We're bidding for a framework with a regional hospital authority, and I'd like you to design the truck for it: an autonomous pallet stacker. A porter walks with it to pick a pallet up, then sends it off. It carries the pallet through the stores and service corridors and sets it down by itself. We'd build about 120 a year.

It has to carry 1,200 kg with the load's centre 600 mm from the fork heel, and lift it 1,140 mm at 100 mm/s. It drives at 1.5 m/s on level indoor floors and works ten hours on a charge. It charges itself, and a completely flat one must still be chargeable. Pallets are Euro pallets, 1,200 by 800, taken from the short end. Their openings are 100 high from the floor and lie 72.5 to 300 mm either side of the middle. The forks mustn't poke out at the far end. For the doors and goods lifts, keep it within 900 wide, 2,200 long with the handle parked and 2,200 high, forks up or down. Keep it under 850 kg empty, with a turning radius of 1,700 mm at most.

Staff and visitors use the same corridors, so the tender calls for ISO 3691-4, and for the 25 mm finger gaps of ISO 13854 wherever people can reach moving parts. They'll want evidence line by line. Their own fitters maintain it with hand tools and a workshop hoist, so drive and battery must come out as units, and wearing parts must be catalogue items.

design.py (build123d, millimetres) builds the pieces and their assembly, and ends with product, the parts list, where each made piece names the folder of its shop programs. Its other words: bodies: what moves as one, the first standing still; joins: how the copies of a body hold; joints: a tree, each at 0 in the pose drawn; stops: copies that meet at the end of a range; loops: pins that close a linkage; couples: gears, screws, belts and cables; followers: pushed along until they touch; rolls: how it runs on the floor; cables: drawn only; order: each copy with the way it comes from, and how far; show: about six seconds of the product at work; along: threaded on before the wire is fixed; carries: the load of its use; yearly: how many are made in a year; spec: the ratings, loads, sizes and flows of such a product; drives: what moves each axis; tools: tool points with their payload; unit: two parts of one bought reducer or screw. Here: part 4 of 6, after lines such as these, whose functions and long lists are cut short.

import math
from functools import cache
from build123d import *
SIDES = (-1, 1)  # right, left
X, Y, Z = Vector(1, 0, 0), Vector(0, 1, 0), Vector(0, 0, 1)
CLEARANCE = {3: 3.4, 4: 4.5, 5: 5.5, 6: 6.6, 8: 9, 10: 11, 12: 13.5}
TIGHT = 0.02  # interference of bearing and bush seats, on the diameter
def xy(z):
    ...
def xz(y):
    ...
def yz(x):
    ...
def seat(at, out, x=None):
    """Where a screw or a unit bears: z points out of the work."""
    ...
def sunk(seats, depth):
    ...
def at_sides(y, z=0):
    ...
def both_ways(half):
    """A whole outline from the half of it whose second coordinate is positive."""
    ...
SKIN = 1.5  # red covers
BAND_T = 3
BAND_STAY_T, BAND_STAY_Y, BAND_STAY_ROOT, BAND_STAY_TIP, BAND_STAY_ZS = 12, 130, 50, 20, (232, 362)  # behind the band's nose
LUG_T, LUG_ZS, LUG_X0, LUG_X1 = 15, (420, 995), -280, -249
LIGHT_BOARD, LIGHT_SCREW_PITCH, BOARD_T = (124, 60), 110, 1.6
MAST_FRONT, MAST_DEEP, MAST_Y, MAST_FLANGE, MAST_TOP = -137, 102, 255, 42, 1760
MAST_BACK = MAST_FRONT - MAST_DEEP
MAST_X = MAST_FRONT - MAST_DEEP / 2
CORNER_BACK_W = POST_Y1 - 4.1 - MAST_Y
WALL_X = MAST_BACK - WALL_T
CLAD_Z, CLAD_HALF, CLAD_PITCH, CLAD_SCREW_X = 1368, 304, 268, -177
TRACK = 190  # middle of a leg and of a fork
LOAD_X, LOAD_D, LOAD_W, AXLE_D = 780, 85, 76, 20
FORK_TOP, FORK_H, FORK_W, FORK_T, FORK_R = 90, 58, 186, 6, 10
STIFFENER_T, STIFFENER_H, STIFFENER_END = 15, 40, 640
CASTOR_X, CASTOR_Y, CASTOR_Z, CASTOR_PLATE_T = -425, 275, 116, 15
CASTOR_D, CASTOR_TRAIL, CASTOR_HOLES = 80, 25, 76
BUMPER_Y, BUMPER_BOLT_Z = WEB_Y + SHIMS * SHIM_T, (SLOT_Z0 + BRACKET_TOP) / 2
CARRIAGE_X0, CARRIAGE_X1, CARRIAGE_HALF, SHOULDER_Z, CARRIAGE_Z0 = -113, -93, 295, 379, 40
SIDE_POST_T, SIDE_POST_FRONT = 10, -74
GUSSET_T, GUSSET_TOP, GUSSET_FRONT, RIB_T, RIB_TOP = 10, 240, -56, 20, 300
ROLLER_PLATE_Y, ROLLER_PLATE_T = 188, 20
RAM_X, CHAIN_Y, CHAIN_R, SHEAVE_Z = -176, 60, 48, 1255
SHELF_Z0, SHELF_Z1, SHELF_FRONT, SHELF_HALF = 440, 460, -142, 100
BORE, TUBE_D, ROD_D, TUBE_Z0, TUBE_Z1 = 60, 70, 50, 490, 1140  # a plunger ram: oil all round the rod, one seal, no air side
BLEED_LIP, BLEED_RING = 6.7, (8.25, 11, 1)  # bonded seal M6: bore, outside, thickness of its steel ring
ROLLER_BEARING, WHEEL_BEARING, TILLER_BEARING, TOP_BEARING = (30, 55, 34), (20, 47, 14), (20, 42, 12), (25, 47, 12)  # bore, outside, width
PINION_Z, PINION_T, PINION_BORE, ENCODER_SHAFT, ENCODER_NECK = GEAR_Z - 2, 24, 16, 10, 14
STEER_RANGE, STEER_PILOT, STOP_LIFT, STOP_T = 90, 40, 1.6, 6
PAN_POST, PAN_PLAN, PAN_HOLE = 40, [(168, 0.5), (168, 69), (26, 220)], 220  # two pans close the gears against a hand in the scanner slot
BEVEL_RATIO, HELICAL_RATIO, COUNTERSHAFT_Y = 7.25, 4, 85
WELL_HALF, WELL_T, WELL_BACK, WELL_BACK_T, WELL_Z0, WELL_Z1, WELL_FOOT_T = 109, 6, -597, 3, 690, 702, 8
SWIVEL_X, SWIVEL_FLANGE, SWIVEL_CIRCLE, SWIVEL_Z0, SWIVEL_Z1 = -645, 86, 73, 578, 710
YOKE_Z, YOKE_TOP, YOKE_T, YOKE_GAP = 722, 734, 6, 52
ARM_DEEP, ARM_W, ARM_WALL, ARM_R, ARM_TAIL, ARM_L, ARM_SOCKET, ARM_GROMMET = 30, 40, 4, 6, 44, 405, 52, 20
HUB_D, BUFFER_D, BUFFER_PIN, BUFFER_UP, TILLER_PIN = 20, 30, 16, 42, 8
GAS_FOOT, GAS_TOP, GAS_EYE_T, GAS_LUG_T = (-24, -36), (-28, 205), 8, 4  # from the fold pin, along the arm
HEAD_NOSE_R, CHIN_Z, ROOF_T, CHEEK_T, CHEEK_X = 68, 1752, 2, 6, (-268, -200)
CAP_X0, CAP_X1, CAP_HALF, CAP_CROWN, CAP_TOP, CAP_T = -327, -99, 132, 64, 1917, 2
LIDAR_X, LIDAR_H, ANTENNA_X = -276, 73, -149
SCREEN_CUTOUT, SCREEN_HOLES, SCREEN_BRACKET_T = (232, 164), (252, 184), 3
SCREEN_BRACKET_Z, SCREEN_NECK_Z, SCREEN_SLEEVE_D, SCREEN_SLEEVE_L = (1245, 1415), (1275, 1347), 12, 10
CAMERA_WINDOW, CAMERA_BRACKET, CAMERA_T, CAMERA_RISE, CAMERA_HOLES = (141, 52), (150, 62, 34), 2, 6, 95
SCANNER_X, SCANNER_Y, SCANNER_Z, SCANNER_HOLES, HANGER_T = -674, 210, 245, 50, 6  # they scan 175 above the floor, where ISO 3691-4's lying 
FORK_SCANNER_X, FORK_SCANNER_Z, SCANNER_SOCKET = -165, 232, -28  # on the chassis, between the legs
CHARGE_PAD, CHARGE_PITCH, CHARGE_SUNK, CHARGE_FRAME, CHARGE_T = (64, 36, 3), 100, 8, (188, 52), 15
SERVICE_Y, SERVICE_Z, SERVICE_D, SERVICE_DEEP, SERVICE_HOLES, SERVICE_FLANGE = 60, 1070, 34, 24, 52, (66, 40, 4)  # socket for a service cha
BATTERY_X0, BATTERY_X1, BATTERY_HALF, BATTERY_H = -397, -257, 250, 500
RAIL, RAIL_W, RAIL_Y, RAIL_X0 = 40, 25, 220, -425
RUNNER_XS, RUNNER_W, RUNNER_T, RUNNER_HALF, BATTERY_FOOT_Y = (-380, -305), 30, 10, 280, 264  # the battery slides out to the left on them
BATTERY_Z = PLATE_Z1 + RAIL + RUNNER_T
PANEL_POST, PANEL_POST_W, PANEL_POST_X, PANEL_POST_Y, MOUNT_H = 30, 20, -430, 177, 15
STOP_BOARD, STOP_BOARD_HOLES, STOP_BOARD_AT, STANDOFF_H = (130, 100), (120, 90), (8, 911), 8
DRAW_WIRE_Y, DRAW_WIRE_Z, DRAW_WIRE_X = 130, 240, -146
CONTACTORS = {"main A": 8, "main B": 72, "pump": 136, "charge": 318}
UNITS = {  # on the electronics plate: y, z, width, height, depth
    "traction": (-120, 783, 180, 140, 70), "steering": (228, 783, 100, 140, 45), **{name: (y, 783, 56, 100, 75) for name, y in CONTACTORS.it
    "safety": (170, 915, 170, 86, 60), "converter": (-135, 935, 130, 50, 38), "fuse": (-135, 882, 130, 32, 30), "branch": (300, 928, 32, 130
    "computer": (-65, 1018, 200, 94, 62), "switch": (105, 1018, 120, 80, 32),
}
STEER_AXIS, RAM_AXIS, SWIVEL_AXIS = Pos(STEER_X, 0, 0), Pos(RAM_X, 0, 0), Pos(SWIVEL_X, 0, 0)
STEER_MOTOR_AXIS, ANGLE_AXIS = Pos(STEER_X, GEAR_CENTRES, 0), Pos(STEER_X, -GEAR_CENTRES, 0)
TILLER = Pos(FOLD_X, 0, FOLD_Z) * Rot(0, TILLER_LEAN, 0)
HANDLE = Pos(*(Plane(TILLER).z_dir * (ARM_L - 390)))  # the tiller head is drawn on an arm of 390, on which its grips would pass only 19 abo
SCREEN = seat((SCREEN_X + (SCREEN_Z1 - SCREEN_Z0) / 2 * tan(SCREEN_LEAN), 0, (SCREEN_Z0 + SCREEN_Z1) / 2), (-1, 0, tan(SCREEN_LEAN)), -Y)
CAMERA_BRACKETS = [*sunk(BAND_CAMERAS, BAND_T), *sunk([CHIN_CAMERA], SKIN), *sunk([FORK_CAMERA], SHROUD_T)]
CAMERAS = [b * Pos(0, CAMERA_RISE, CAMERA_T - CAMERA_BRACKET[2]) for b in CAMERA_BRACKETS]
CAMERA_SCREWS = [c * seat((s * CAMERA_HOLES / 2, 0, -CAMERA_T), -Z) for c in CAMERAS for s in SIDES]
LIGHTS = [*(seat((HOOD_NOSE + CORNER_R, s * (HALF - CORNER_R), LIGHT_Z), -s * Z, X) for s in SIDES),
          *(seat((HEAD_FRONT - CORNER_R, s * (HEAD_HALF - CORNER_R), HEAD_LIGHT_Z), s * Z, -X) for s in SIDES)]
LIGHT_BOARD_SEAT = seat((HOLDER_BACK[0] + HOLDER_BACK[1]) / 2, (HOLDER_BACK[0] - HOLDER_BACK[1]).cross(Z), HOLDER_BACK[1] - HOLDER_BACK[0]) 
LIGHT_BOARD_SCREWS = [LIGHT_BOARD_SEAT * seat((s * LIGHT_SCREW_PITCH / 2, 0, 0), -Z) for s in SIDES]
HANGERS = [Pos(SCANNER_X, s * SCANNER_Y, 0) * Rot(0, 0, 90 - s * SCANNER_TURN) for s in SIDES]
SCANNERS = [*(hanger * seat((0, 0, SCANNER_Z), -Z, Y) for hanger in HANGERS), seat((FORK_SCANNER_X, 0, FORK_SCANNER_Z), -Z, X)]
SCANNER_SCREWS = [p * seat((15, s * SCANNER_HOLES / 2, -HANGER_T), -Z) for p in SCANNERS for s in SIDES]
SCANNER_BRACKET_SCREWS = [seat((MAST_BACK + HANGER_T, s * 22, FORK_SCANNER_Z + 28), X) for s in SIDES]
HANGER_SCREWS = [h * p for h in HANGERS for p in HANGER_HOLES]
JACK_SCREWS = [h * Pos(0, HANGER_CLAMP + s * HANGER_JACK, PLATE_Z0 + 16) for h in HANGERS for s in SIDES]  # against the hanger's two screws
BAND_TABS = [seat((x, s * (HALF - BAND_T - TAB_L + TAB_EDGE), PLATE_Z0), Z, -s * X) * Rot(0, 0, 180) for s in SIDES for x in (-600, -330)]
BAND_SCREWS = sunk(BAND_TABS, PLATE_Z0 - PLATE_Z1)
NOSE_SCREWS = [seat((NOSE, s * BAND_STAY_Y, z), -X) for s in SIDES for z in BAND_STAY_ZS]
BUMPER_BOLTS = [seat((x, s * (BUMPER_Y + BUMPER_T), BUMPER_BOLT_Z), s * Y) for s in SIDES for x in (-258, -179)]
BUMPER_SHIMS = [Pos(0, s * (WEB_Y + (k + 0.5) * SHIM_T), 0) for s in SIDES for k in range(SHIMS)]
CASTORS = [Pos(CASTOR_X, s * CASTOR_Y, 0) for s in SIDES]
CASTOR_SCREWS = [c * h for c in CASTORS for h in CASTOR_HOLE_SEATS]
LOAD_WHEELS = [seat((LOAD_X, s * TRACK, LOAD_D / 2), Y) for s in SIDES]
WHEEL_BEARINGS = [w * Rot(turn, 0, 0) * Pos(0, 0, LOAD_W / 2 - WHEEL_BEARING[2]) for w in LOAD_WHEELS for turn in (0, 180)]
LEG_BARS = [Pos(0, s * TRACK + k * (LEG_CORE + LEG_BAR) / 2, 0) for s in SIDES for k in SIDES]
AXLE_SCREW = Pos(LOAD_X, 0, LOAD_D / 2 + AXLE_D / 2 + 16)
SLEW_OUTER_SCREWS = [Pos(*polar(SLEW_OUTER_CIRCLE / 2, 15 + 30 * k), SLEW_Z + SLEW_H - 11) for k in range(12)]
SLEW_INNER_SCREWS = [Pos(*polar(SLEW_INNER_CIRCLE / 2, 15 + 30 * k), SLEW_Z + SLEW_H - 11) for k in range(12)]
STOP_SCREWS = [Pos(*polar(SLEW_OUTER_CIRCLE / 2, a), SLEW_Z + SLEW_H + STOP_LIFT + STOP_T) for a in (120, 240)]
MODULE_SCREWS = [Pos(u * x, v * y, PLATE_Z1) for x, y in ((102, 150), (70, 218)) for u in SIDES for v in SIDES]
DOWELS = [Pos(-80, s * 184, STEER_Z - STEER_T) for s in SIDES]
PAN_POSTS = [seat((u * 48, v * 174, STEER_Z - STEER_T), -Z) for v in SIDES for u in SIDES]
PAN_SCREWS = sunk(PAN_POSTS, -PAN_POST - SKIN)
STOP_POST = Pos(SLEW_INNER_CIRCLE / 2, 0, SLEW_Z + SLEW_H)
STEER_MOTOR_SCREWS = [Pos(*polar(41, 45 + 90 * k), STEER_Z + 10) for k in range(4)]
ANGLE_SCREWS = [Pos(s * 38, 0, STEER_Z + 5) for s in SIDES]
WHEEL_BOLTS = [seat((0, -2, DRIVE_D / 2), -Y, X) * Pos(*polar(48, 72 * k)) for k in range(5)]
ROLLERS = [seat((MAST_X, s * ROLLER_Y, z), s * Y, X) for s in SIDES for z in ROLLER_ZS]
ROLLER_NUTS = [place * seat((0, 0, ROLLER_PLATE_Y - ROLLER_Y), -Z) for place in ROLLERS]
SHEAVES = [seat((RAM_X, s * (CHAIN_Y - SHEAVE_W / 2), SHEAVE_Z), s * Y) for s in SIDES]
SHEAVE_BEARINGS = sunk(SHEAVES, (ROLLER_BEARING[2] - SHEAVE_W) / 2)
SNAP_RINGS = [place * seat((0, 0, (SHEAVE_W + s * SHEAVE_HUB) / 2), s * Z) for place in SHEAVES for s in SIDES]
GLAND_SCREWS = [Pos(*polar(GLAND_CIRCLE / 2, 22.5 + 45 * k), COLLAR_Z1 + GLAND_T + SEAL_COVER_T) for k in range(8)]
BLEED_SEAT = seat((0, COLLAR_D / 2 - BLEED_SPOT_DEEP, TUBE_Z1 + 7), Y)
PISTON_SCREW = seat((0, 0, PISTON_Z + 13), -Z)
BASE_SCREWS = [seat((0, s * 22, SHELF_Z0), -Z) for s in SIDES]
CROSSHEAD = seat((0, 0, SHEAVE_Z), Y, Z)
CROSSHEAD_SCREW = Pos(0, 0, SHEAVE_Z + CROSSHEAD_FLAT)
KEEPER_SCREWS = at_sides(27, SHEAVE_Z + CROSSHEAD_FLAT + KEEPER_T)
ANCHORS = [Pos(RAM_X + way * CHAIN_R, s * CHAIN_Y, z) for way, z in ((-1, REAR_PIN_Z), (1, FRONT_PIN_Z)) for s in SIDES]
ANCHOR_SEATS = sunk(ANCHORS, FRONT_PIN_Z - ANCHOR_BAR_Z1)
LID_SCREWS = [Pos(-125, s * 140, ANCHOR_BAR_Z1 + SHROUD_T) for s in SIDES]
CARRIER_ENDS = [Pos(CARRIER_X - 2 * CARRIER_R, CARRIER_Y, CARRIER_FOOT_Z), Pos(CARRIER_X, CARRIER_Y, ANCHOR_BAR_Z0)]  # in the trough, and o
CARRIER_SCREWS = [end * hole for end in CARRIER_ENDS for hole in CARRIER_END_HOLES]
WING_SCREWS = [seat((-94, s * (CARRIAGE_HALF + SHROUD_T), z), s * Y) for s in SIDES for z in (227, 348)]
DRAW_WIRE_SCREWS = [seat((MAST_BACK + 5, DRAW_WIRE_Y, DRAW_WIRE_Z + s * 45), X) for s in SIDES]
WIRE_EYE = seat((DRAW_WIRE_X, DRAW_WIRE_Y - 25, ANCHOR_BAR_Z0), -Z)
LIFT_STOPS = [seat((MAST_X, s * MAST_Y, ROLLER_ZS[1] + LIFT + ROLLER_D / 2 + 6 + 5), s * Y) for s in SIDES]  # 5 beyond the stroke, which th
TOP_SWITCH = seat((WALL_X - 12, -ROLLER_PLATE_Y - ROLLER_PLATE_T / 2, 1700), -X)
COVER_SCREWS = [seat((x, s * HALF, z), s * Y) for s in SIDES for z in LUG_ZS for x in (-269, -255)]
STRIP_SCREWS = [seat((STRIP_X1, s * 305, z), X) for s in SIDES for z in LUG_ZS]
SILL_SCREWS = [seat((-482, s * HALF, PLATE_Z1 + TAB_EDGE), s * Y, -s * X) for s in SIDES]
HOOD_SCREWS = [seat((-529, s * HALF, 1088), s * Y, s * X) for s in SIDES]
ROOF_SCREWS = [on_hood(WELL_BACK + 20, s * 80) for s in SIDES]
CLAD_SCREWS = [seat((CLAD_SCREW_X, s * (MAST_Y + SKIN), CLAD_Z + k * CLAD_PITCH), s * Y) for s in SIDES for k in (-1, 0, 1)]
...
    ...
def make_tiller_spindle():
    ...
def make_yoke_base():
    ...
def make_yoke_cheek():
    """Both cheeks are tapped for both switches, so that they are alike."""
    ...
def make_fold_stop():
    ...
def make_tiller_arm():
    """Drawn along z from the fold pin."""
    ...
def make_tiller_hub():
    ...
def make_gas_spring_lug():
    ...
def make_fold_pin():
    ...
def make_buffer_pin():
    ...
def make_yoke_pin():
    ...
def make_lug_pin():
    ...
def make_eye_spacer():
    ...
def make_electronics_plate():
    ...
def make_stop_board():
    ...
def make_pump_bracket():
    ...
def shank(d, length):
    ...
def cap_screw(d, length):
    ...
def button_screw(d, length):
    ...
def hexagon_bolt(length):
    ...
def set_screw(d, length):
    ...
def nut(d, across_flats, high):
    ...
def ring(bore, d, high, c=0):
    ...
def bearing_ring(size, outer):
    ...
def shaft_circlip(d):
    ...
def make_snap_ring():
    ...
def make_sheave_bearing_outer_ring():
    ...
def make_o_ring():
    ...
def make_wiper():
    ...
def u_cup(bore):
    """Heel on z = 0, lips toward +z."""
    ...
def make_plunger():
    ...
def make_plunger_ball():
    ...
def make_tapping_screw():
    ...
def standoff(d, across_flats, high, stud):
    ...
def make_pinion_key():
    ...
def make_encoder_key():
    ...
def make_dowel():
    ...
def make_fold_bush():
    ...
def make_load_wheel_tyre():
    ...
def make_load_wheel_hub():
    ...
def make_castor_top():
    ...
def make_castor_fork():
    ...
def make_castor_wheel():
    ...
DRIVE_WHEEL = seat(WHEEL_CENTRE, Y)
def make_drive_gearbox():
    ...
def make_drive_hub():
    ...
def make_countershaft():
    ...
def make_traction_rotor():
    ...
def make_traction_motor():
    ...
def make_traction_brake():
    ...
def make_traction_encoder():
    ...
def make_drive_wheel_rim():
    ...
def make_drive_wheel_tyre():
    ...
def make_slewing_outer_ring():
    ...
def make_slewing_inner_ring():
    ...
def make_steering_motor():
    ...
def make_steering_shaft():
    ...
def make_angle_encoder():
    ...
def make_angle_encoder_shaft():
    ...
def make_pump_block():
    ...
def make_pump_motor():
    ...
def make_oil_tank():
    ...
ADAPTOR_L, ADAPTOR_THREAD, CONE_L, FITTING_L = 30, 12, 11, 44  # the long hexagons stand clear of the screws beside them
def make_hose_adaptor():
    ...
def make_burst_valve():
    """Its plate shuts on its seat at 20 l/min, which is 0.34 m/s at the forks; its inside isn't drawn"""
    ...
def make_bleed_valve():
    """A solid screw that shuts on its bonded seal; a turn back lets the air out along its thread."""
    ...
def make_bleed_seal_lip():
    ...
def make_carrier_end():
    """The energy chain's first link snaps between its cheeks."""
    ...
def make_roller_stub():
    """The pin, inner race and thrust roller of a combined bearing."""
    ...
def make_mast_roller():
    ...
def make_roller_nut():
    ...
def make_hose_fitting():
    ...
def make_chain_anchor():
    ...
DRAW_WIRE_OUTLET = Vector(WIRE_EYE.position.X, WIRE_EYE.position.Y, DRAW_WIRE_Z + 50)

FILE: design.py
DRAW_WIRE_SOCKET = Vector(MAST_BACK + 45, SENSOR_WAY[0], DRAW_WIRE_Z + 44)


def make_height_encoder():
    with BuildPart() as part:
        extrude(outline(yz(MAST_BACK), oblong(DRAW_WIRE_Y - 20, DRAW_WIRE_Y + 20, DRAW_WIRE_Z - 54, DRAW_WIRE_Z + 54, 5)), 5)
        extrude(outline(xz(DRAW_WIRE_Y + 35), oblong(MAST_BACK + 3, DRAW_WIRE_X + 9, DRAW_WIRE_Z - 35, DRAW_WIRE_Z + 35, 4)), 70)
        boss(DRAW_WIRE_OUTLET, -Z, 10, 20)
        boss(DRAW_WIRE_SOCKET, -Z, 14, 12)
        holes(DRAW_WIRE_SCREWS, CLEARANCE[5], 5)
    return part.part


def make_wire_eye():
    with BuildPart() as part:
        turned([*shank(5, 10), (5, 0), (5, 3), (0, 3)])
        with Locations((0, 0, 8)):
            Torus(5, 1.5, rotation=(90, 0, 0))
    return part.part


@cache
def make_proximity_switch():
    return revolved([(0, -39), (6, -39, 0.6), (6, 0), (4, 0), (4, 6), (0, 6)])


# Bought parts of the tiller
GAS_LENGTH = math.dist(GAS_FOOT, GAS_TOP)  # 245 extended, 80 of stroke
GAS_SPRING = seat(GAS_FOOT_SEAT.position, GAS_TOP_SEAT.position - GAS_FOOT_SEAT.position, Y)


def gas_eye(z, way):
    boss((-GAS_EYE_T / 2, 0, z), X, 16, GAS_EYE_T)
    block(-GAS_EYE_T / 2, GAS_EYE_T / 2, -5, 5, min(z, z + way * 24), max(z, z + way * 24))
    boss((-GAS_EYE_T / 2, 0, z), X, TILLER_PIN + 0.1, GAS_EYE_T, Mode.SUBTRACT)


def make_gas_tube():
    z0, z1 = GAS_LENGTH - 135, GAS_LENGTH - 22
    with BuildPart() as part:
        turned([(4.05, z0), (9, z0, 1.5), (9, z1, 2.5), (0, z1), (0, z1 - 6), (4.05, z1 - 6)])
        gas_eye(GAS_LENGTH, -1)
    return part.part


def make_gas_rod():
    with BuildPart() as part:
        boss((0, 0, 20), Z, 8, 115)
        gas_eye(0, 1)
    return part.part


def make_tiller_encoder():
    with BuildPart() as part:
        turned([(13.1, SWIVEL_Z0 - 22), (30, SWIVEL_Z0 - 22), (30, SWIVEL_Z0), (SEAT_R - 2, SWIVEL_Z0), (SEAT_R - 2, SWIVEL_Z0 - 3), (13.1, SWIVEL_Z0 - 3)])
        holes(TILLER_ENCODER_SCREWS, CLEARANCE[4], 22)
    return part.part


HUB_SET_SCREW = seat((-SPINDLE_R - 4, 0, SPINDLE_Z0 + 5), -X)


def make_tiller_encoder_hub():
    with BuildPart() as part:
        turned(sleeve(TILLER_BEARING[0] + 0.02, 26, SPINDLE_Z0 + 1, SWIVEL_Z0 - 3.5))
        holes([HUB_SET_SCREW], 3, 5)
    return part.part


TILLER_HEAD_ROWS = [(1120, -692, -642, 30), (1150, -692, -634, 39), (1185, -700, -630, 46), (1235, -715, -626, 53), (1280, -719, -627, 55), (1325, -721, -629, 51), (1368, -720, -636, 44)]  # z, x0, x1, half width
GRIP_PATH = [(-667, 40, 1306), (-669, 85, 1305), (-686, 140, 1299), (-706, 180, 1276), (-706, 187, 1232), (-692, 145, 1187), (-674, 80, 1152), (-664, 25, 1143)]
GRIP_D, PAD_CROWN, PAD_R = 29, (-668, 1374), 70


def tiller_loft(grow):
    return Solid.make_loft([outline(xy(z), oblong(x0, x1, -half - grow, half + grow, 18)).outer_wire() for z, x0, x1, half in TILLER_HEAD_ROWS])


@cache
def tiller_head_shape():
    """With the raised panel round its keys."""
    panel = Solid.extrude(outline(xz(70), [(-667, 1263, 3), (-694, 1233, 3), (-652, 1193, 3), (-640, 1200, 3), (-640, 1261, 3)]), Y * -140)
    return tiller_loft(0) + (panel & tiller_loft(3))


def pad_band(r0, r1, half):
    """A curved layer of the belly pad."""
    x, z = PAD_CROWN
    a, b = (Solid.make_cylinder(r, 2 * half, Plane((x, -half, z - PAD_R), z_dir=Y)) for r in (r1, r0))
    return (a - b) & Solid.extrude(outline(xz(half), [(x, z - PAD_R), (x + 70, z + 25), (x - 110, z + 25)]), Y * -2 * half)


def make_tiller_head():
    with BuildPart() as part:
        add(tiller_head_shape())
        add(pad_band(PAD_R - 12, PAD_R + 40, 70), mode=Mode.SUBTRACT)
        seam = Solid.make_box(1, 140, 50, Plane((-680, -70, 1328)))
        add(seam - tiller_loft(-1), mode=Mode.SUBTRACT)
        extrude(outline(Plane(HANDLE.inverse() * TILLER).offset(ARM_L), oblong(-ARM_DEEP / 2 - 0.2, ARM_DEEP / 2 + 0.2, -ARM_W / 2 - 0.2, ARM_W / 2 + 0.2, ARM_R)), -ARM_SOCKET - 15, mode=Mode.SUBTRACT)
        screws = [HANDLE.inverse() * s for s in TILLER_HEAD_SCREWS]
        holes(screws, CLEARANCE[4], 6)
        holes(screws, 10, 0, above=25)
    return part.part


def make_belly_pad():
    with BuildPart() as part:
        add(pad_band(PAD_R - 7, PAD_R, 41))
        fillet([e for e in part.edges().filter_by(GeomType.CIRCLE) if e.radius > PAD_R - 1], 4)
    return part.part


def make_belly_pad_rim():
    with BuildPart() as part:
        add(pad_band(PAD_R - 12, PAD_R - 7, 44))
    return part.part


@cache
def grip_shape():
    path = Edge.make_spline([Vector(p) for p in GRIP_PATH])
    return Solid.sweep(Face(Wire.make_circle(GRIP_D / 2, Plane(path @ 0, z_dir=path % 0))), path)


@cache
def make_grip_left():
    with BuildPart() as part:
        add(grip_shape())
        add(tiller_head_shape(), mode=Mode.SUBTRACT)
    return part.part


def make_grip_right():
    return right_hand(make_grip_left())


@cache
def make_butterfly():
    """Drawn about y = 0; it stands beside the head on the grip."""
    with BuildPart() as part:
        extrude(outline(xz(9), [(-694, 1296, 8), (-700, 1316, 12), (-724, 1346, 4), (-692, 1327, 12), (-664, 1328, 12), (-650, 1354, 5), (-636, 1325, 25), (-640, 1290, 20), (-654, 1278, 5), (-662, 1264, 5)]), 18)
        boss((GRIP_PATH[0][0], -9, GRIP_PATH[0][2]), Y, GRIP_D + 2.5, 18, Mode.SUBTRACT)
        chamfer([e for f in part.faces().filter_by(Axis.Y) for e in f.outer_wire().edges()], 3)
    return part.part


def tiller_key(points, y):
    with BuildPart() as part:
        extrude(outline(xz(y), points), y - 30)
        chamfer(part.faces().sort_by(Axis.Y)[-1].edges(), 2)
        add(tiller_head_shape(), mode=Mode.SUBTRACT)
    return part.part


@cache
def make_horn_key_left():
    return tiller_key([(-660, 1253, 3), (-642, 1259, 3), (-625, 1254, 3), (-625, 1222, 3), (-646, 1225, 3)], 62)


def make_horn_key_right():
    return right_hand(make_horn_key_left())


@cache
def make_lift_key_left():
    return tiller_key([(-688, 1226, 3), (-672, 1246, 3), (-656, 1232, 3), (-665, 1208, 3)], 65)


def make_lift_key_right():
    return right_hand(make_lift_key_left())


def make_mode_key():
    with BuildPart() as part:
        extrude(outline(xz(9), oblong(-634, -622, 1314, 1329, 4)), 18)
        add(tiller_head_shape(), mode=Mode.SUBTRACT)
    return part.part


# Bought sensors and electrics
@cache
def make_scanner_body():
    with BuildPart() as part:
        extrude(outline(xy(0), both_ways([(-40, 40, 6), (40, 40, 30)])), 47)
        boss((SCANNER_SOCKET, 0, 0), -Z, 14, 8)
        holes([seat((15, s * SCANNER_HOLES / 2, 0), -Z) for s in SIDES], 5, 10)
    return part.part


@cache
def make_scanner_window():
    return revolved([(0, 47), (29, 47), (29, 54), (36, 86), (36, 95, 2), (0, 95)])


@cache
def make_camera_body():
    with BuildPart() as part:
        extrude(outline(xy(0), oblong(-62, 62, -14.5, 14.5, 14.5)), 26)
        extrude(outline(xy(26), oblong(-59, 59, -11.5, 11.5, 11.5)), -2, mode=Mode.SUBTRACT)
        boss((0, 0, 0), -Z, 12, 6)
        holes([seat((s * CAMERA_HOLES / 2, 0, 0), -Z) for s in SIDES], 4, 8)
    return part.part


@cache
def make_camera_glass():
    with BuildPart() as part:
        extrude(outline(xy(24), oblong(-59, 59, -11.5, 11.5, 11.5)), 2)
        holes([Pos(x, 0, 26) for x in (-47.5, -8, 12, 47.5)], 11, 1)
    return part.part


def make_camera_plug():
    """Angled, so that it stands 9 clear of the gearbox as this steers past."""
    with BuildPart() as part:
        extrude(outline(xy(-3), oblong(-26, 8, -8, 8, 5)), -8)
        boss((0, 0, -3), -Z, 12 - TIGHT, 3, Mode.SUBTRACT)
    return part.part


def make_lidar():
    with BuildPart() as part:
        turned([(0, 0), (42.5, 0), (42.5, 14, 2), (36, 14), (36, 48), (0, 48)])
        boss((0, 0, 0), -Z, 14, 10)
        holes([Pos(-LIDAR_X, 0, CAP_T - CAP_TOP) * s for s in LIDAR_SCREWS], 4, 9)
    return part.part


def make_lidar_cap():
    with BuildPart() as part:
        turned([(0, 48), (38, 48), (42.5, 52), (42.5, LIDAR_H, 5), (0, LIDAR_H)])
        with Locations((0, 0, LIDAR_H)), PolarLocations(34, 24):
            Box(24, 4.4, 30, mode=Mode.SUBTRACT)  # between the fins
    return part.part


def make_antenna():
    return revolved([(0, -16), (8, -16, 0.8), (8, 0), (42, 0), (41, 42, 2), (35, 42), (33, 56, 3), (0, 56)])


def make_touchscreen():
    w, h = SCREEN_CUTOUT[0] / 2 - 1, SCREEN_CUTOUT[1] / 2 - 1
    with BuildPart() as part:
        extrude(outline(xy(0), oblong(-w - 18, w + 18, -h - 18, h + 18, 6)), 2)
        extrude(outline(xy(0), oblong(-w, w, -h, h, 4)), -28)
        extrude(outline(xy(2), oblong(-110, 110, -69, 69)), -1, mode=Mode.SUBTRACT)
        holes([SCREEN.inverse() * s for s in SCREEN_SCREWS], CLEARANCE[5], 2)
    return part.part


def make_touchscreen_glass():
    with BuildPart() as part:
        extrude(outline(xy(1), oblong(-109, 109, -68, 68)), 1)
    return part.part


STOP_TRAVEL, STOP_DEEP = 4, 42


@cache
def make_stop_button_body():
    return revolved([(0, -STOP_DEEP), (10, -STOP_DEEP, 1), (10, -14), (11, -14), (11, 0), (14.5, 0), (14.5, 6), (12, 14), (9, 14), (9, 24), (0, 24)])


@cache
def make_stop_button_head():
    return revolved([(9.05, 22), (13, 22), (15, 36, 1.5), (0, 37), (0, 24 + STOP_TRAVEL), (9.05, 24 + STOP_TRAVEL)])


def make_key_switch():
    with BuildPart() as part:
        turned([(0, -STOP_DEEP), (10, -STOP_DEEP, 1), (10, -14), (11, -14), (11, 0), (14.5, 0), (14.5, 5, 1), (9, 5), (9, 9), (0, 9)])
        block(-1, 1, -5, 5, 4, 9, Mode.SUBTRACT)
    return part.part


ISOLATOR_STUDS = [Pos(s * 12, 0, -WELL_T - 58) for s in SIDES]


def make_isolator():
    with BuildPart() as part:
        turned([(0, -WELL_T - 44), (23, -WELL_T - 44, 2), (23, -WELL_T), (11, -WELL_T), (11, 8, 0.8), (0, 8)])
        extrude(outline(xy(8), oblong(-3, 3, -10, 10, 2)), 22)  # its key
        for stud in ISOLATOR_STUDS:
            boss(stud.position, Z, 10, 14)
    return part.part


def make_charging_block():
    """Flush with the band, with each pad at the foot of a pocket."""
    w, h, t = CHARGE_PAD
    half, high = CHARGE_FRAME[0] / 2 + 22, CHARGE_FRAME[1] / 2
    with BuildPart() as part:
        extrude(charge_frame(xy(0)), -BAND_T)
        extrude(outline(xy(-BAND_T), oblong(-half, half, -high, high, 4)), BAND_T - CHARGE_T)
        for s in SIDES:
            extrude(outline(xy(0), oblong((s * CHARGE_PITCH - w) / 2 - 2, (s * CHARGE_PITCH + w) / 2 + 2, -h / 2 - 2, h / 2 + 2, 6)), -CHARGE_SUNK - t, mode=Mode.SUBTRACT)
        holes([Pos(s * CHARGE_PITCH / 2, 0) for s in SIDES], 8, CHARGE_T)
        holes([CHARGE_PLATE.inverse() * s for s in CHARGE_SCREWS], 5, CHARGE_T)
    return part.part


@cache
def make_charging_contact():
    w, h, t = CHARGE_PAD
    with BuildPart() as part:
        extrude(outline(xy(0), oblong(-w / 2, w / 2, -h / 2, h / 2, 4)), -t)
        boss((0, 0, 0), -Z, 8, 22)
    return part.part


SERVICE_POLES = [Pos(s * 8, 4) for s in SIDES] + [Pos(0, -9)]  # plus, minus, pilot


def make_service_socket():
    w, h, t = SERVICE_FLANGE
    with BuildPart() as part:
        extrude(outline(xy(0), oblong(-w / 2, w / 2, -h / 2, h / 2, 8)), t)
        turned([(0, -SERVICE_DEEP), (SERVICE_D / 2, -SERVICE_DEEP, 1), (SERVICE_D / 2, t + 8, 1), (0, t + 8)])
        holes(sunk(SERVICE_POLES, -t - 8), 6, SERVICE_DEEP)
        holes([SERVICE_SOCKET.inverse() * s for s in SERVICE_SCREWS], CLEARANCE[4], t)
    return part.part


BATTERY_TOP = BATTERY_Z + BATTERY_H
BATTERY_TERMINALS = [Vector(BATTERY_X0 + 35, y, BATTERY_TOP + 20) for y in (-215, -150, 60, 110, 215)]  # plus, minus, charge minus, charge plus, CAN


def make_battery():
    with BuildPart() as part:
        extrude(outline(xy(BATTERY_Z), oblong(BATTERY_X0, BATTERY_X1, -BATTERY_HALF, BATTERY_HALF, 6)), BATTERY_H)
        for s in SIDES:
            block(RUNNER_XS[0] - 11, RUNNER_XS[0] + 11, s * BATTERY_FOOT_Y - 14, s * BATTERY_FOOT_Y + 14, BATTERY_Z, BATTERY_Z + 5)
            block(WALL_X - 10, WALL_X, s * 200 - 18, s * 200 + 18, BATTERY_TOP - 20, BATTERY_TOP + 32)
            block(BATTERY_X0 + 30, BATTERY_X1 - 30, s * BATTERY_HALF - 12, s * BATTERY_HALF + 12, BATTERY_TOP - 70, BATTERY_TOP - 40, Mode.SUBTRACT)  # lifting pockets
        for terminal in BATTERY_TERMINALS:
            boss(terminal, -Z, 18, 20)
        holes(BATTERY_FOOT_SCREWS, CLEARANCE[8], 5)
        holes(BATTERY_TOP_SCREWS, CLEARANCE[8], 10)
    return part.part


UNIT_SOCKETS = {"traction": 7, "steering": 4, "safety": 10, "converter": 3, "fuse": 3, "branch": 3, "computer": 10, "switch": 6, **dict.fromkeys(CONTACTORS, 3)}


def unit_socket(name, k):
    """A unit's sockets and studs stand in a row along its longer side."""
    _, _, w, h, deep = UNITS[name]
    along = (max(w, h) - 46) * (k / (UNIT_SOCKETS[name] - 1) - 0.5)
    return Pos(along, 0, deep + 7) if w > h else Pos(0, along, deep + 7)


def electric_unit(name):
    _, _, w, h, deep = UNITS[name]
    a, b = (w / 2 - 14, h / 2) if w > h else (w / 2, h / 2 - 14)
    with BuildPart() as part:
        extrude(outline(xy(0), oblong(-w / 2, w / 2, -h / 2, h / 2, 3)), 4)
        extrude(outline(xy(4), oblong(-a, a, -b, b, 4)), deep - 4)
        for k in range(UNIT_SOCKETS[name]):
            boss(unit_socket(name, k).position, -Z, 13, 7)
        if name in ("computer", "traction"):
            with Locations(*((0, s * (b + 14) / 2, deep) for s in SIDES)), GridLocations(12, 0, int(a / 6) - 1, 1):
                Box(7, b - 14, 20, mode=Mode.SUBTRACT)  # between the fins
        holes(unit_holes(name), CLEARANCE[5], 4)
    return part.part


def make_horn():
    with BuildPart() as part:
        extrude(outline(xy(0), oblong(-54, 54, -12, 12, 6)), 4)
        turned([(0, 4), (22, 4), (22, 20), (38, 26), (38, 36, 3), (6, 36), (6, 42), (0, 42)])
        holes([HORN.inverse() * s for s in HORN_SCREWS], CLEARANCE[5], 4)
    return part.part


@cache
def grommet(hole, panel, bore):
    r = hole / 2
    return revolved([(bore / 2, -panel - 2), (r + 1.5, -panel - 2, 0.8), (r + 1.5, -panel), (r, -panel), (r, 0), (r + 2.5, 0), (r + 2.5, 2, 0.8), (bore / 2, 2)])


def cable_bush(bore, hole, length):
    return revolved([(bore / 2, -length), (hole / 2, -length, 0.4), (hole / 2, 0), (hole / 2 + 2.5, 0), (hole / 2 + 2.5, 2, 0.5), (bore / 2, 2, 0.5)])


@cache
def make_rubber_mount():
    return revolved([*shank(6, 10), (10, 0), (10, MOUNT_H), (3, MOUNT_H), (3, MOUNT_H - 8), (0, MOUNT_H - 8)])


def copies(places, piece):
    return [place * piece for place in places]


HERE = Location()
TURNED_OVER = [Rot(180, 0, 0), HERE]  # right, left
STIFFENER_Y = FORK_W / 2 - FORK_T - STIFFENER_T / 2
FOLD_BUSHES = [FOLD_SEAT * turn * Pos(0, 0, HUB_HALF) for turn in TURNED_OVER]
SWITCH_NUTS = [TOP_SWITCH * Pos(0, 0, TOP_SWITCH.position.X - WALL_X), *sunk([PARK_SWITCH, DRIVE_SWITCH], PARK_SWITCH.position.Y - YOKE_HALF)]
PIN_CLIPS = [GAS_FOOT_SEAT * Pos(0, 0, -YOKE_HALF - 1.05), GAS_TOP_SEAT * Pos(0, 0, -GAS_LUG_HALF - 1.05)]
CLINCH_NUTS = [s * Rot(180, 0, 0) for s in (*sunk(SCREEN_SCREWS, 2 + SKIN), *sunk(SCREEN_BOX_SCREWS, SCREEN_BRACKET_T + SKIN), *sunk(CAP_SCREWS, CAP_T + ROOF_T),
                                            *sunk(ROOF_SCREWS, SKIN + WELL_BACK_T))]
PANEL_NUTS = [*sunk(STOP_BUTTONS, SKIN + 6), *sunk([KEY_SWITCH], WELL_T + 6), ISOLATOR]
CYLINDER_PORT = seat((RAM_X, 0, SHELF_Z0), -Z)
HOSE_FITTINGS = sunk([CYLINDER_PORT, PUMP_PORT], -ADAPTOR_L - 1)
ANCHOR_BEARS = sunk(ANCHOR_SEATS, SHELF_Z1 - SHELF_Z0)
PINION_FOOT = STEER_MOTOR_AXIS * seat((0, 0, PINION_Z), -Z)
ENCODER_FOOT = ANGLE_AXIS * seat((0, 0, PINION_Z), -Z)
POCKETS = [seat((RECESS_SEAT.position.X, s * RECESS_SEAT.position.Y, 0), (STRIP_WAY.Y * -1, s * STRIP_WAY.X, 0), (-s * STRIP_WAY.X, -STRIP_WAY.Y, 0)) * Pos(0, 0, -SKIN) for s in SIDES]
LIGHT_SCREWS = [light * s for light in LIGHTS for s in LIGHT_BOARD_SCREWS]

if __name__ == "__main__":
    assembly = Compound(children=[
        HERE * make_bulkhead(),  # Bulkhead-1
        *copies([Pos(MAST_X, s * MAST_Y, 0) * Rot(0, 0, 90 + 90 * s) for s in SIDES], make_mast_channel()),  # Mast channel
        *copies(LEG_BARS, make_leg_bar()),  # Leg bar
        *copies(at_sides(TRACK), make_leg_core()),  # Leg core
        HERE * make_deck_plate(),  # Deck plate-1
        *copies([Pos(0, -CASTOR_Y, 2 * CASTOR_Z + CASTOR_PLATE_T) * Rot(180, 0, 0), Pos(0, CASTOR_Y, 0)], make_castor_plate()),  # Castor plate
        HERE * make_web_right(),  # Web right-1
        HERE * make_web_left(),  # Web left-1
        HERE * make_corner_post_right(),  # Corner post right-1
        HERE * make_corner_post_left(),  # Corner post left-1
        *copies(at_sides(MAST_Y + CORNER_BACK_W / 2), make_corner_back()),  # Corner back
        HERE * make_top_tie(),  # Top tie-1
        HERE * make_screen_bar(),  # Screen bar-1
        HERE * make_chain_trough(),  # Chain trough-1
        *copies(at_sides(BAND_STAY_Y), make_band_stay()),  # Band stay
        HERE * make_head_cheek_right(),  # Head cheek right-1
        HERE * make_head_cheek_left(),  # Head cheek left-1
        HERE * make_cylinder_shelf(),  # Cylinder shelf-1
        *copies(at_sides(85), make_shelf_gusset()),  # Shelf gusset
        HERE * make_cylinder_stay(),  # Cylinder stay-1
        *copies([Pos(0, 0, z) * turn for turn in TURNED_OVER for z in LUG_ZS], make_cover_lug()),  # Cover lug
        *copies([*sunk(SILL_SCREWS, SKIN), *BAND_TABS], make_screw_tab()),  # Screw tab
        *copies(at_sides(WELL_HALF + WELL_T / 2), make_well_side()),  # Well side
        *copies(at_sides(WELL_SCREWS[2].position.Y), make_well_foot()),  # Well foot
        *copies(WELL_SCREWS, cap_screw(8, 20)),  # Well screw
        HERE * make_well_back(),  # Well back-1
        HERE * make_well_shelf(),  # Well shelf-1
        *copies([SWIVEL_AXIS * s for s in SWIVEL_STOPS], make_swivel_stop()),  # Swivel stop
        *copies(WALL_BUSHES + DECK_BUSHES, cable_bush(WAY_D - 4, WAY_D, 16)),  # Cable bush
        *copies(at_sides(RAIL_Y), make_battery_rail()),  # Battery rail
        *copies([Pos(x, 0, 0) for x in RUNNER_XS], make_battery_runner()),  # Battery runner
        *copies(at_sides(PANEL_POST_Y), make_panel_post()),  # Panel post

        HERE * make_bumper_skirt(),  # Bumper skirt-1
        HERE * make_bumper_deck(),  # Bumper deck-1
        HERE * make_bumper_rim(),  # Bumper rim-1
        *copies([Pos(0, 0, BUMPER_BOLT_Z) * turn for turn in TURNED_OVER], make_bumper_bracket()),  # Bumper bracket
        *copies(BUMPER_SHIMS, make_bumper_shim()),  # Bumper shim
        *copies(BUMPER_BOLTS, ring(13, 24, 2.5)),  # Bumper washer
        *copies(sunk(BUMPER_BOLTS, -2.5), hexagon_bolt(25)),  # Bumper bolt
        HERE * make_band(),  # Band-1
        *copies(CAMERA_BRACKETS, make_camera_bracket()),  # Camera bracket
        *copies(BAND_SCREWS + HANGER_SCREWS, cap_screw(6, 25)),  # Plate screw
        *copies(NOSE_SCREWS, button_screw(6, 12)),  # Band screw

        *copies(LOAD_WHEELS, make_load_wheel_tyre()),  # Load wheel tyre
        *copies(LOAD_WHEELS, make_load_wheel_hub()),  # Load wheel hub
        *copies(WHEEL_BEARINGS, bearing_ring(WHEEL_BEARING, True)),  # Wheel bearing outer ring
        *copies(WHEEL_BEARINGS, bearing_ring(WHEEL_BEARING, False)),  # Wheel bearing inner ring
        *copies(LOAD_WHEELS, make_wheel_spacer()),  # Wheel spacer
        *copies(sunk(WHEEL_BEARINGS, -WHEEL_BEARING[2]), ring(AXLE_D + 0.1, 28, 1.8)),  # Wheel shim
        *copies(LOAD_WHEELS, make_load_axle()),  # Load axle
        *copies([bar * AXLE_SCREW for bar in LEG_BARS], set_screw(8, 16)),  # Axle set screw
        *copies(CASTORS, make_castor_top()),  # Castor top
        *copies(CASTORS, make_castor_fork()),  # Castor fork
        *copies([c * seat((-CASTOR_TRAIL, 0, CASTOR_D / 2), Y) for c in CASTORS], make_castor_wheel()),  # Castor wheel
        *copies(CASTOR_SCREWS, cap_screw(8, 20)),  # Castor screw

        STEER_AXIS * make_steering_plate(),  # Steering plate-1
        *copies([STEER_AXIS * s for s in MODULE_SCREWS], cap_screw(10, 30)),  # Module screw
        *copies([STEER_AXIS * s for s in DOWELS], make_dowel()),  # Module dowel
        STEER_AXIS * make_slewing_outer_ring(),  # Slewing bearing outer ring-1
        STEER_AXIS * make_slewing_inner_ring(),  # Slewing bearing inner ring-1
        *copies([STEER_AXIS * s for s in SLEW_OUTER_SCREWS], cap_screw(10, 35)),  # Outer ring screw
        *copies([STEER_AXIS * s for s in SLEW_INNER_SCREWS], cap_screw(10, 80)),  # Inner ring screw
        STEER_AXIS * make_gear_spacer(),  # Gear spacer-1
        STEER_AXIS * make_ring_gear(),  # Ring gear-1
        *copies([STEER_AXIS * s for s in PAN_POSTS], standoff(6, 10, PAN_POST, 10)),  # Pan standoff
        *copies([STEER_AXIS * Rot(0, 0, 90 - 90 * s) for s in SIDES], make_gear_pan()),  # Gear pan
        *copies([STEER_AXIS * s for s in PAN_SCREWS], button_screw(6, 10)),  # Pan screw
        STEER_AXIS * make_drive_gearbox(),  # Drive gearbox-1
        STEER_AXIS * make_drive_hub(),  # Drive hub-1
        STEER_AXIS * Pos(0, COUNTERSHAFT_Y) * make_countershaft(),  # Countershaft-1
        STEER_AXIS * make_traction_motor(),  # Traction motor stator-1
        STEER_AXIS * make_traction_rotor(),  # Traction motor rotor-1
        STEER_AXIS * make_traction_brake(),  # Traction brake-1
        STEER_AXIS * make_traction_encoder(),  # Traction encoder-1
        STEER_AXIS * make_drive_wheel_rim(),  # Drive wheel rim-1
        STEER_AXIS * DRIVE_WHEEL * make_drive_wheel_tyre(),  # Drive wheel tyre-1
        *copies([STEER_AXIS * s for s in WHEEL_BOLTS], hexagon_bolt(25)),  # Wheel bolt
        STEER_AXIS * make_steering_stop(),  # Steering stop-1
        *copies([STEER_AXIS * s for s in sunk(STOP_SCREWS, STOP_T + STOP_LIFT)], ring(8.4, 16, STOP_LIFT)),  # Stop washer
        *copies([STEER_AXIS * s for s in STOP_SCREWS], cap_screw(8, 20)),  # Stop screw
        STEER_AXIS * STOP_POST * cap_screw(10, 16),  # Stop post-1
        STEER_MOTOR_AXIS * make_steering_motor(),  # Steering motor-1
        STEER_MOTOR_AXIS * make_steering_shaft(),  # Steering shaft-1
        STEER_MOTOR_AXIS * make_pinion_key(),  # Pinion key-1
        STEER_MOTOR_AXIS * make_steering_pinion(),  # Steering pinion-1
        PINION_FOOT * ring(5.5, 25, 1.5),  # Pinion washer-1
        PINION_FOOT * Pos(0, 0, 1.5) * cap_screw(5, 12),  # Pinion screw-1
        *copies([STEER_MOTOR_AXIS * s for s in STEER_MOTOR_SCREWS], cap_screw(5, 20)),  # Steering motor screw
        ANGLE_AXIS * make_angle_encoder(),  # Angle encoder-1
        ANGLE_AXIS * make_angle_encoder_shaft(),  # Angle encoder shaft-1
        ANGLE_AXIS * make_encoder_pinion(),  # Encoder pinion-1
        ANGLE_AXIS * make_encoder_key(),  # Encoder key-1
        ENCODER_FOOT * ring(4.3, 15, 1),  # Encoder washer-1

        ENCODER_FOOT * Pos(0, 0, 1) * cap_screw(4, 10),  # Encoder screw-1
        *copies([*(ANGLE_AXIS * s for s in ANGLE_SCREWS), *DRAW_WIRE_SCREWS, *HORN_SCREWS], cap_screw(5, 12)),  # Sensor screw

        RAM_AXIS * make_cylinder_base(),  # Cylinder base-1
        RAM_AXIS * make_cylinder_tube(),  # Cylinder tube-1
        RAM_AXIS * make_cylinder_collar(),  # Cylinder collar-1
        RAM_AXIS * make_gland(),  # Gland-1
        RAM_AXIS * Pos(0, 0, O_RING_Z) * make_o_ring(),  # Gland O-ring-1
        seat((RAM_X, 0, GLAND_Z1 - COVER_PILOT), -Z) * u_cup(ROD_D),  # Rod seal-1
        RAM_AXIS * Pos(0, 0, SEAL_COVER_TOP - WIPER_H) * make_wiper(),  # Wiper-1
        RAM_AXIS * BLEED_SEAT * ring(*BLEED_RING),  # Bleed seal ring-1
        RAM_AXIS * BLEED_SEAT * make_bleed_seal_lip(),  # Bleed seal lip-1
        RAM_AXIS * BLEED_SEAT * Pos(0, 0, BLEED_RING[2]) * make_bleed_valve(),  # Bleed valve-1
        RAM_AXIS * make_seal_cover(),  # Seal cover-1
        *copies([RAM_AXIS * s for s in GLAND_SCREWS], cap_screw(6, 40)),  # Gland screw
        *copies([RAM_AXIS * s for s in BASE_SCREWS], cap_screw(8, 30)),  # Cylinder screw
        RAM_AXIS * make_piston(),  # Piston-1
        RAM_AXIS * make_piston_guide(),  # Piston guide-1
        RAM_AXIS * PISTON_SCREW * cap_screw(12, 30),  # Piston screw-1
        RAM_AXIS * make_piston_rod(),  # Piston rod-1
        RAM_AXIS * CROSSHEAD * make_crosshead(),  # Crosshead-1
        RAM_AXIS * CROSSHEAD_SCREW * cap_screw(12, 35),  # Crosshead screw-1
        RAM_AXIS * make_chain_keeper(),  # Chain keeper-1
        *copies([RAM_AXIS * s for s in KEEPER_SCREWS], cap_screw(6, 12)),  # Keeper screw
        *copies(SHEAVES, make_sheave()),  # Sheave
        *copies(ANCHORS, make_chain_anchor()),  # Chain anchor
        *copies(sunk(ANCHOR_BEARS, 10.8), nut(12, 18, 10.8)),  # Anchor nut
        *copies([*sunk(ANCHOR_BEARS, 16.8), *ANCHOR_SEATS], nut(12, 18, 6)),  # Anchor lock nut
        HERE * make_pump_bracket(),  # Pump bracket-1
        HERE * make_pump_block(),  # Pump and valve block-1
        HERE * make_pump_motor(),  # Pump motor-1
        HERE * make_oil_tank(),  # Oil tank-1
        *copies(PUMP_SCREWS + PUMP_FOOT_SCREWS, cap_screw(8, 20)),  # Pump screw
        CYLINDER_PORT * make_burst_valve(),  # Hose burst valve-1
        PUMP_PORT * make_hose_adaptor(),  # Hose adaptor-1
        *copies(HOSE_FITTINGS, make_hose_fitting()),  # Hose fitting
        HERE * make_height_encoder(),  # Height encoder-1
        WIRE_EYE * make_wire_eye(),  # Wire eye-1
        *copies(LIFT_STOPS, cap_screw(12, 30)),  # Lift stop screw
        *copies([TOP_SWITCH, PARK_SWITCH, DRIVE_SWITCH], make_proximity_switch()),  # Proximity switch
        *copies(SWITCH_NUTS, nut(12, 18, 6)),  # Switch nut

        HERE * make_carriage_plate(),  # Carriage plate-1
        *copies(at_sides(TRACK), make_root_plate()),  # Root plate
        *copies(at_sides(CARRIAGE_HALF - SIDE_POST_T / 2), make_carriage_post()),  # Carriage post
        *copies(at_sides(ROLLER_PLATE_Y + ROLLER_PLATE_T / 2), make_roller_plate()),  # Roller plate
        HERE * make_anchor_bar(),  # Anchor bar-1
        HERE * make_heel_bar(),  # Heel bar-1
        *copies(at_sides(TRACK), make_fork()),  # Fork
        *copies(at_sides(TRACK), make_fork_taper()),  # Fork taper
        *copies(at_sides(TRACK - (FORK_W + GUSSET_T) / 2), make_root_gusset()),  # Root gusset
        *copies(at_sides(TRACK + (FORK_W - RIB_T) / 2 - FORK_T - FORK_R), make_root_rib()),  # Root rib
        *copies([Pos(0, s * TRACK + k * STIFFENER_Y, 0) for s in SIDES for k in SIDES], make_fork_stiffener()),  # Fork stiffener
        *copies(at_sides(TRACK), make_fork_nose()),  # Fork nose
        *copies(ROLLERS, make_roller_stub()),  # Roller stub
        *copies(ROLLER_NUTS, make_roller_nut()),  # Roller nut
        *copies(ROLLERS, make_mast_roller()),  # Mast roller
        *copies(SHEAVE_BEARINGS, make_sheave_bearing_outer_ring()),  # Roller bearing outer ring
        *copies(SHEAVE_BEARINGS, bearing_ring(ROLLER_BEARING, False)),  # Roller bearing inner ring
        *copies(sunk(SHEAVE_BEARINGS, -ROLLER_BEARING[2] - 0.05), shaft_circlip(30)),  # Journal circlip
        *copies(SNAP_RINGS, make_snap_ring()),  # Snap ring
        HERE * make_carriage_cover(),  # Carriage cover-1
        HERE * make_carriage_lid(),  # Carriage lid-1
        *copies(CARRIER_ENDS, make_carrier_end()),  # Energy chain end
        *copies(CARRIER_SCREWS, cap_screw(4, 10)),  # Energy chain screw
        HERE * make_carriage_wing_right(),  # Carriage wing right-1
        HERE * make_carriage_wing_left(),  # Carriage wing left-1
        *copies(WING_SCREWS + LID_SCREWS, button_screw(6, 10)),  # Carriage screw

        SWIVEL_AXIS * make_swivel_housing(),  # Swivel housing-1
        *copies([SWIVEL_AXIS * s for s in SWIVEL_SCREWS], cap_screw(5, 20)),  # Swivel screw
        PLUNGER * make_plunger(),  # Plunger-1
        PLUNGER * make_plunger_ball(),  # Plunger ball-1
        SWIVEL_AXIS * Pos(0, 0, SWIVEL_Z0) * bearing_ring(TILLER_BEARING, True),  # Tiller bearing outer ring-1
        SWIVEL_AXIS * Pos(0, 0, SWIVEL_Z0) * bearing_ring(TILLER_BEARING, False),  # Tiller bearing inner ring-1
        SWIVEL_AXIS * Pos(0, 0, SWIVEL_Z1 - SEAT_W) * bearing_ring(TOP_BEARING, True),  # Top bearing outer ring-1
        SWIVEL_AXIS * Pos(0, 0, SWIVEL_Z1 - SEAT_W) * bearing_ring(TOP_BEARING, False),  # Top bearing inner ring-1
        SWIVEL_AXIS * make_tiller_spindle(),  # Tiller spindle-1
        SWIVEL_AXIS * Pos(0, 0, SWIVEL_Z0 - 1.25) * shaft_circlip(20),  # Spindle circlip-1
        SWIVEL_AXIS * make_tiller_encoder(),  # Tiller encoder-1
        SWIVEL_AXIS * make_tiller_encoder_hub(),  # Tiller encoder hub-1
        SWIVEL_AXIS * HUB_SET_SCREW * set_screw(3, 4),  # Hub set screw-1
        *copies([SWIVEL_AXIS * s for s in TILLER_ENCODER_SCREWS], cap_screw(4, 30)),  # Tiller encoder screw
        HERE * make_yoke_base(),  # Yoke base-1
        *copies(at_sides(YOKE_HALF - YOKE_T / 2), make_yoke_cheek()),  # Yoke cheek
        FOLD_STOP * make_fold_stop(),  # Fold stop-1
        TILLER * make_tiller_arm(),  # Tiller arm-1
        TILLER * ARM_WAY * grommet(ARM_GROMMET, ARM_WALL, 16),  # Arm grommet-1
        SWIVEL_AXIS * Pos(0, 0, YOKE_TOP) * cable_bush(9, SPINDLE_BORE, 8),  # Spindle bush-1
        FOLD_SEAT * make_tiller_hub(),  # Tiller hub-1
        *copies([TILLER * p for p in at_sides(GAS_LUG_HALF - GAS_LUG_T / 2)], make_gas_spring_lug()),  # Gas spring lug
        *copies(FOLD_BUSHES, make_fold_bush()),  # Fold bush
        FOLD_SEAT * make_fold_pin(),  # Fold pin-1
        FOLD_SEAT * Pos(0, 0, -YOKE_HALF - 1.25) * shaft_circlip(12),  # Fold pin circlip-1
        BUFFER_SEAT * make_buffer_pin(),  # Buffer pin-1
        BUFFER_SEAT * Pos(0, 0, -YOKE_HALF - 1.25) * shaft_circlip(16),  # Buffer pin circlip-1
        GAS_FOOT_SEAT * make_yoke_pin(),  # Yoke pin-1
        GAS_TOP_SEAT * make_lug_pin(),  # Lug pin-1
        *copies(PIN_CLIPS, shaft_circlip(8)),  # Pin circlip
        BUFFER_SEAT * Pos(0, 0, -YOKE_GAP / 2) * ring(BUFFER_PIN, BUFFER_D, YOKE_GAP),  # Tiller buffer-1
        *copies([GAS_FOOT_SEAT * turn for turn in TURNED_OVER], make_eye_spacer()),  # Eye spacer
        GAS_SPRING * make_gas_tube(),  # Gas spring tube-1
        GAS_SPRING * make_gas_rod(),  # Gas spring rod-1
        HANDLE * make_tiller_head(),  # Tiller head-1
        HANDLE * make_grip_right(),  # Grip right-1
        HANDLE * make_grip_left(),  # Grip left-1
        HANDLE * make_belly_pad(),  # Belly pad-1
        HANDLE * make_belly_pad_rim(),  # Belly pad rim-1
        *copies([HANDLE * p for p in at_sides(65)], make_butterfly()),  # Butterfly
        HANDLE * make_horn_key_right(),  # Horn key right-1
        HANDLE * make_horn_key_left(),  # Horn key left-1
        HANDLE * make_lift_key_right(),  # Lift key right-1
        HANDLE * make_lift_key_left(),  # Lift key left-1
        HANDLE * make_mode_key(),  # Mode key-1
        *copies(TILLER_HEAD_SCREWS, cap_screw(4, 10)),  # Tiller head screw

        HERE * make_battery(),  # Battery-1
        *copies(BATTERY_FOOT_SCREWS + BATTERY_TOP_SCREWS, cap_screw(8, 20)),  # Battery screw
        *copies(MOUNTS, make_rubber_mount()),  # Rubber mount
        HERE * make_electronics_plate(),  # Electronics plate-1
        *copies(PANEL_SCREWS, button_screw(6, 12)),  # Mount screw
        UNIT_SEATS["traction"] * electric_unit("traction"),  # Traction controller-1
        UNIT_SEATS["steering"] * electric_unit("steering"),  # Steering controller-1
        *copies([UNIT_SEATS[name] for name in CONTACTORS], electric_unit("pump")),  # Contactor
        UNIT_SEATS["fuse"] * electric_unit("fuse"),  # Main fuse-1
        UNIT_SEATS["branch"] * electric_unit("branch"),  # Branch fuses-1
        ISOLATOR * make_isolator(),  # Battery isolator-1
        UNIT_SEATS["converter"] * electric_unit("converter"),  # Converter-1
        UNIT_SEATS["safety"] * electric_unit("safety"),  # Safety controller-1
        UNIT_SEATS["computer"] * electric_unit("computer"),  # Computer-1
        UNIT_SEATS["switch"] * electric_unit("switch"),  # Ethernet switch-1
        *copies(UNIT_SCREWS, cap_screw(5, 10)),  # Unit screw
        *copies(sunk(STOP_BOARD_SCREWS, BOARD_T + STANDOFF_H), standoff(3, 5.5, STANDOFF_H, 5)),  # Board standoff
        STOP_BOARD_SEAT * make_stop_board(),  # Stop board-1
        *copies(STOP_BOARD_SCREWS, cap_screw(3, 6)),  # Board screw
        HORN * make_horn(),  # Horn-1
        CHARGE_PLATE * make_charging_block(),  # Charging block-1
        *copies(CHARGING_CONTACTS, make_charging_contact()),  # Charging contact
        *copies(CHARGE_SCREWS, button_screw(5, 12)),  # Charging screw
        SERVICE_SOCKET * make_service_socket(),  # Service socket-1
        *copies(SERVICE_SCREWS, cap_screw(4, 8)),  # Socket screw
        *copies(HANGERS, make_scanner_hanger()),  # Scanner hanger
        *copies(JACK_SCREWS, set_screw(6, 16)),  # Jack screw
        HERE * make_scanner_bracket(),  # Scanner bracket-1
        *copies(SCANNER_BRACKET_SCREWS, cap_screw(6, 16)),  # Bracket screw
        *copies(SCANNERS, make_scanner_body()),  # Safety scanner
        *copies(SCANNERS, make_scanner_window()),  # Scanner window
        *copies(SCANNER_SCREWS, cap_screw(5, 12)),  # Scanner screw
        *copies(CAMERAS, make_camera_body()),  # Depth camera
        *copies(CAMERAS, make_camera_glass()),  # Camera window
        *copies(CAMERA_SCREWS, cap_screw(4, 8)),  # Camera screw
        CAMERAS[2] * make_camera_plug(),  # Camera plug-1

        HERE * make_side_strip_right(),  # Side strip right-1
        HERE * make_side_strip_left(),  # Side strip left-1
        *copies(POCKETS, make_strip_pocket()),  # Strip pocket
        HERE * make_main_cover(),  # Main cover-1
        *copies(sunk(HOOD_SCREWS, SKIN), make_screw_tab()),  # Hood tab
        *copies(COVER_SCREWS, button_screw(6, 12)),  # Cover screw
        HERE * make_hood_skirt_right(),  # Hood skirt right-1
        HERE * make_hood_skirt_left(),  # Hood skirt left-1
        HERE * make_hood_roof(),  # Hood roof-1
        *copies(STRIP_SCREWS + CLAD_SCREWS + SILL_SCREWS + HOOD_SCREWS + MAST_SCREWS, button_screw(6, 10)),  # Panel screw
        *copies(ROOF_SCREWS, button_screw(5, 10)),  # Roof screw
        *copies(STOP_BUTTONS, make_stop_button_body()),  # Emergency stop body
        *copies(STOP_BUTTONS, make_stop_button_head()),  # Emergency stop head
        KEY_SWITCH * make_key_switch(),  # Key switch-1
        *copies(PANEL_NUTS, ring(22, 29, 6)),  # Panel nut
        *copies(LIGHTS, make_light_holder()),  # Light holder
        *copies(LIGHTS, make_light_lens()),  # Light lens
        *copies([light * LIGHT_BOARD_SEAT for light in LIGHTS], make_light_board()),  # Light board
        *copies(LIGHT_SCREWS, make_tapping_screw()),  # Light board screw
        *copies([Pos(0, 0, CLAD_Z) * turn for turn in TURNED_OVER], make_mast_cladding()),  # Mast cladding
        HERE * make_mast_guard(),  # Mast guard-1
        *copies(GUARD_SCREWS, ring(6.4, 12, 1.6)),  # Guard washer
        *copies(sunk(GUARD_SCREWS, -1.6), button_screw(6, 16)),  # Guard screw
        *copies(SCREEN_SLEEVES, ring(6.4, SCREEN_SLEEVE_D, SCREEN_SLEEVE_L, 0.3)),  # Screen sleeve
        HERE * make_screen_bracket(),  # Screen bracket-1
        *copies(BRACKET_SCREWS, cap_screw(6, 20)),  # Screen bracket screw
        HERE * make_screen_box(),  # Screen box-1
        HERE * make_screen_back(),  # Screen back-1
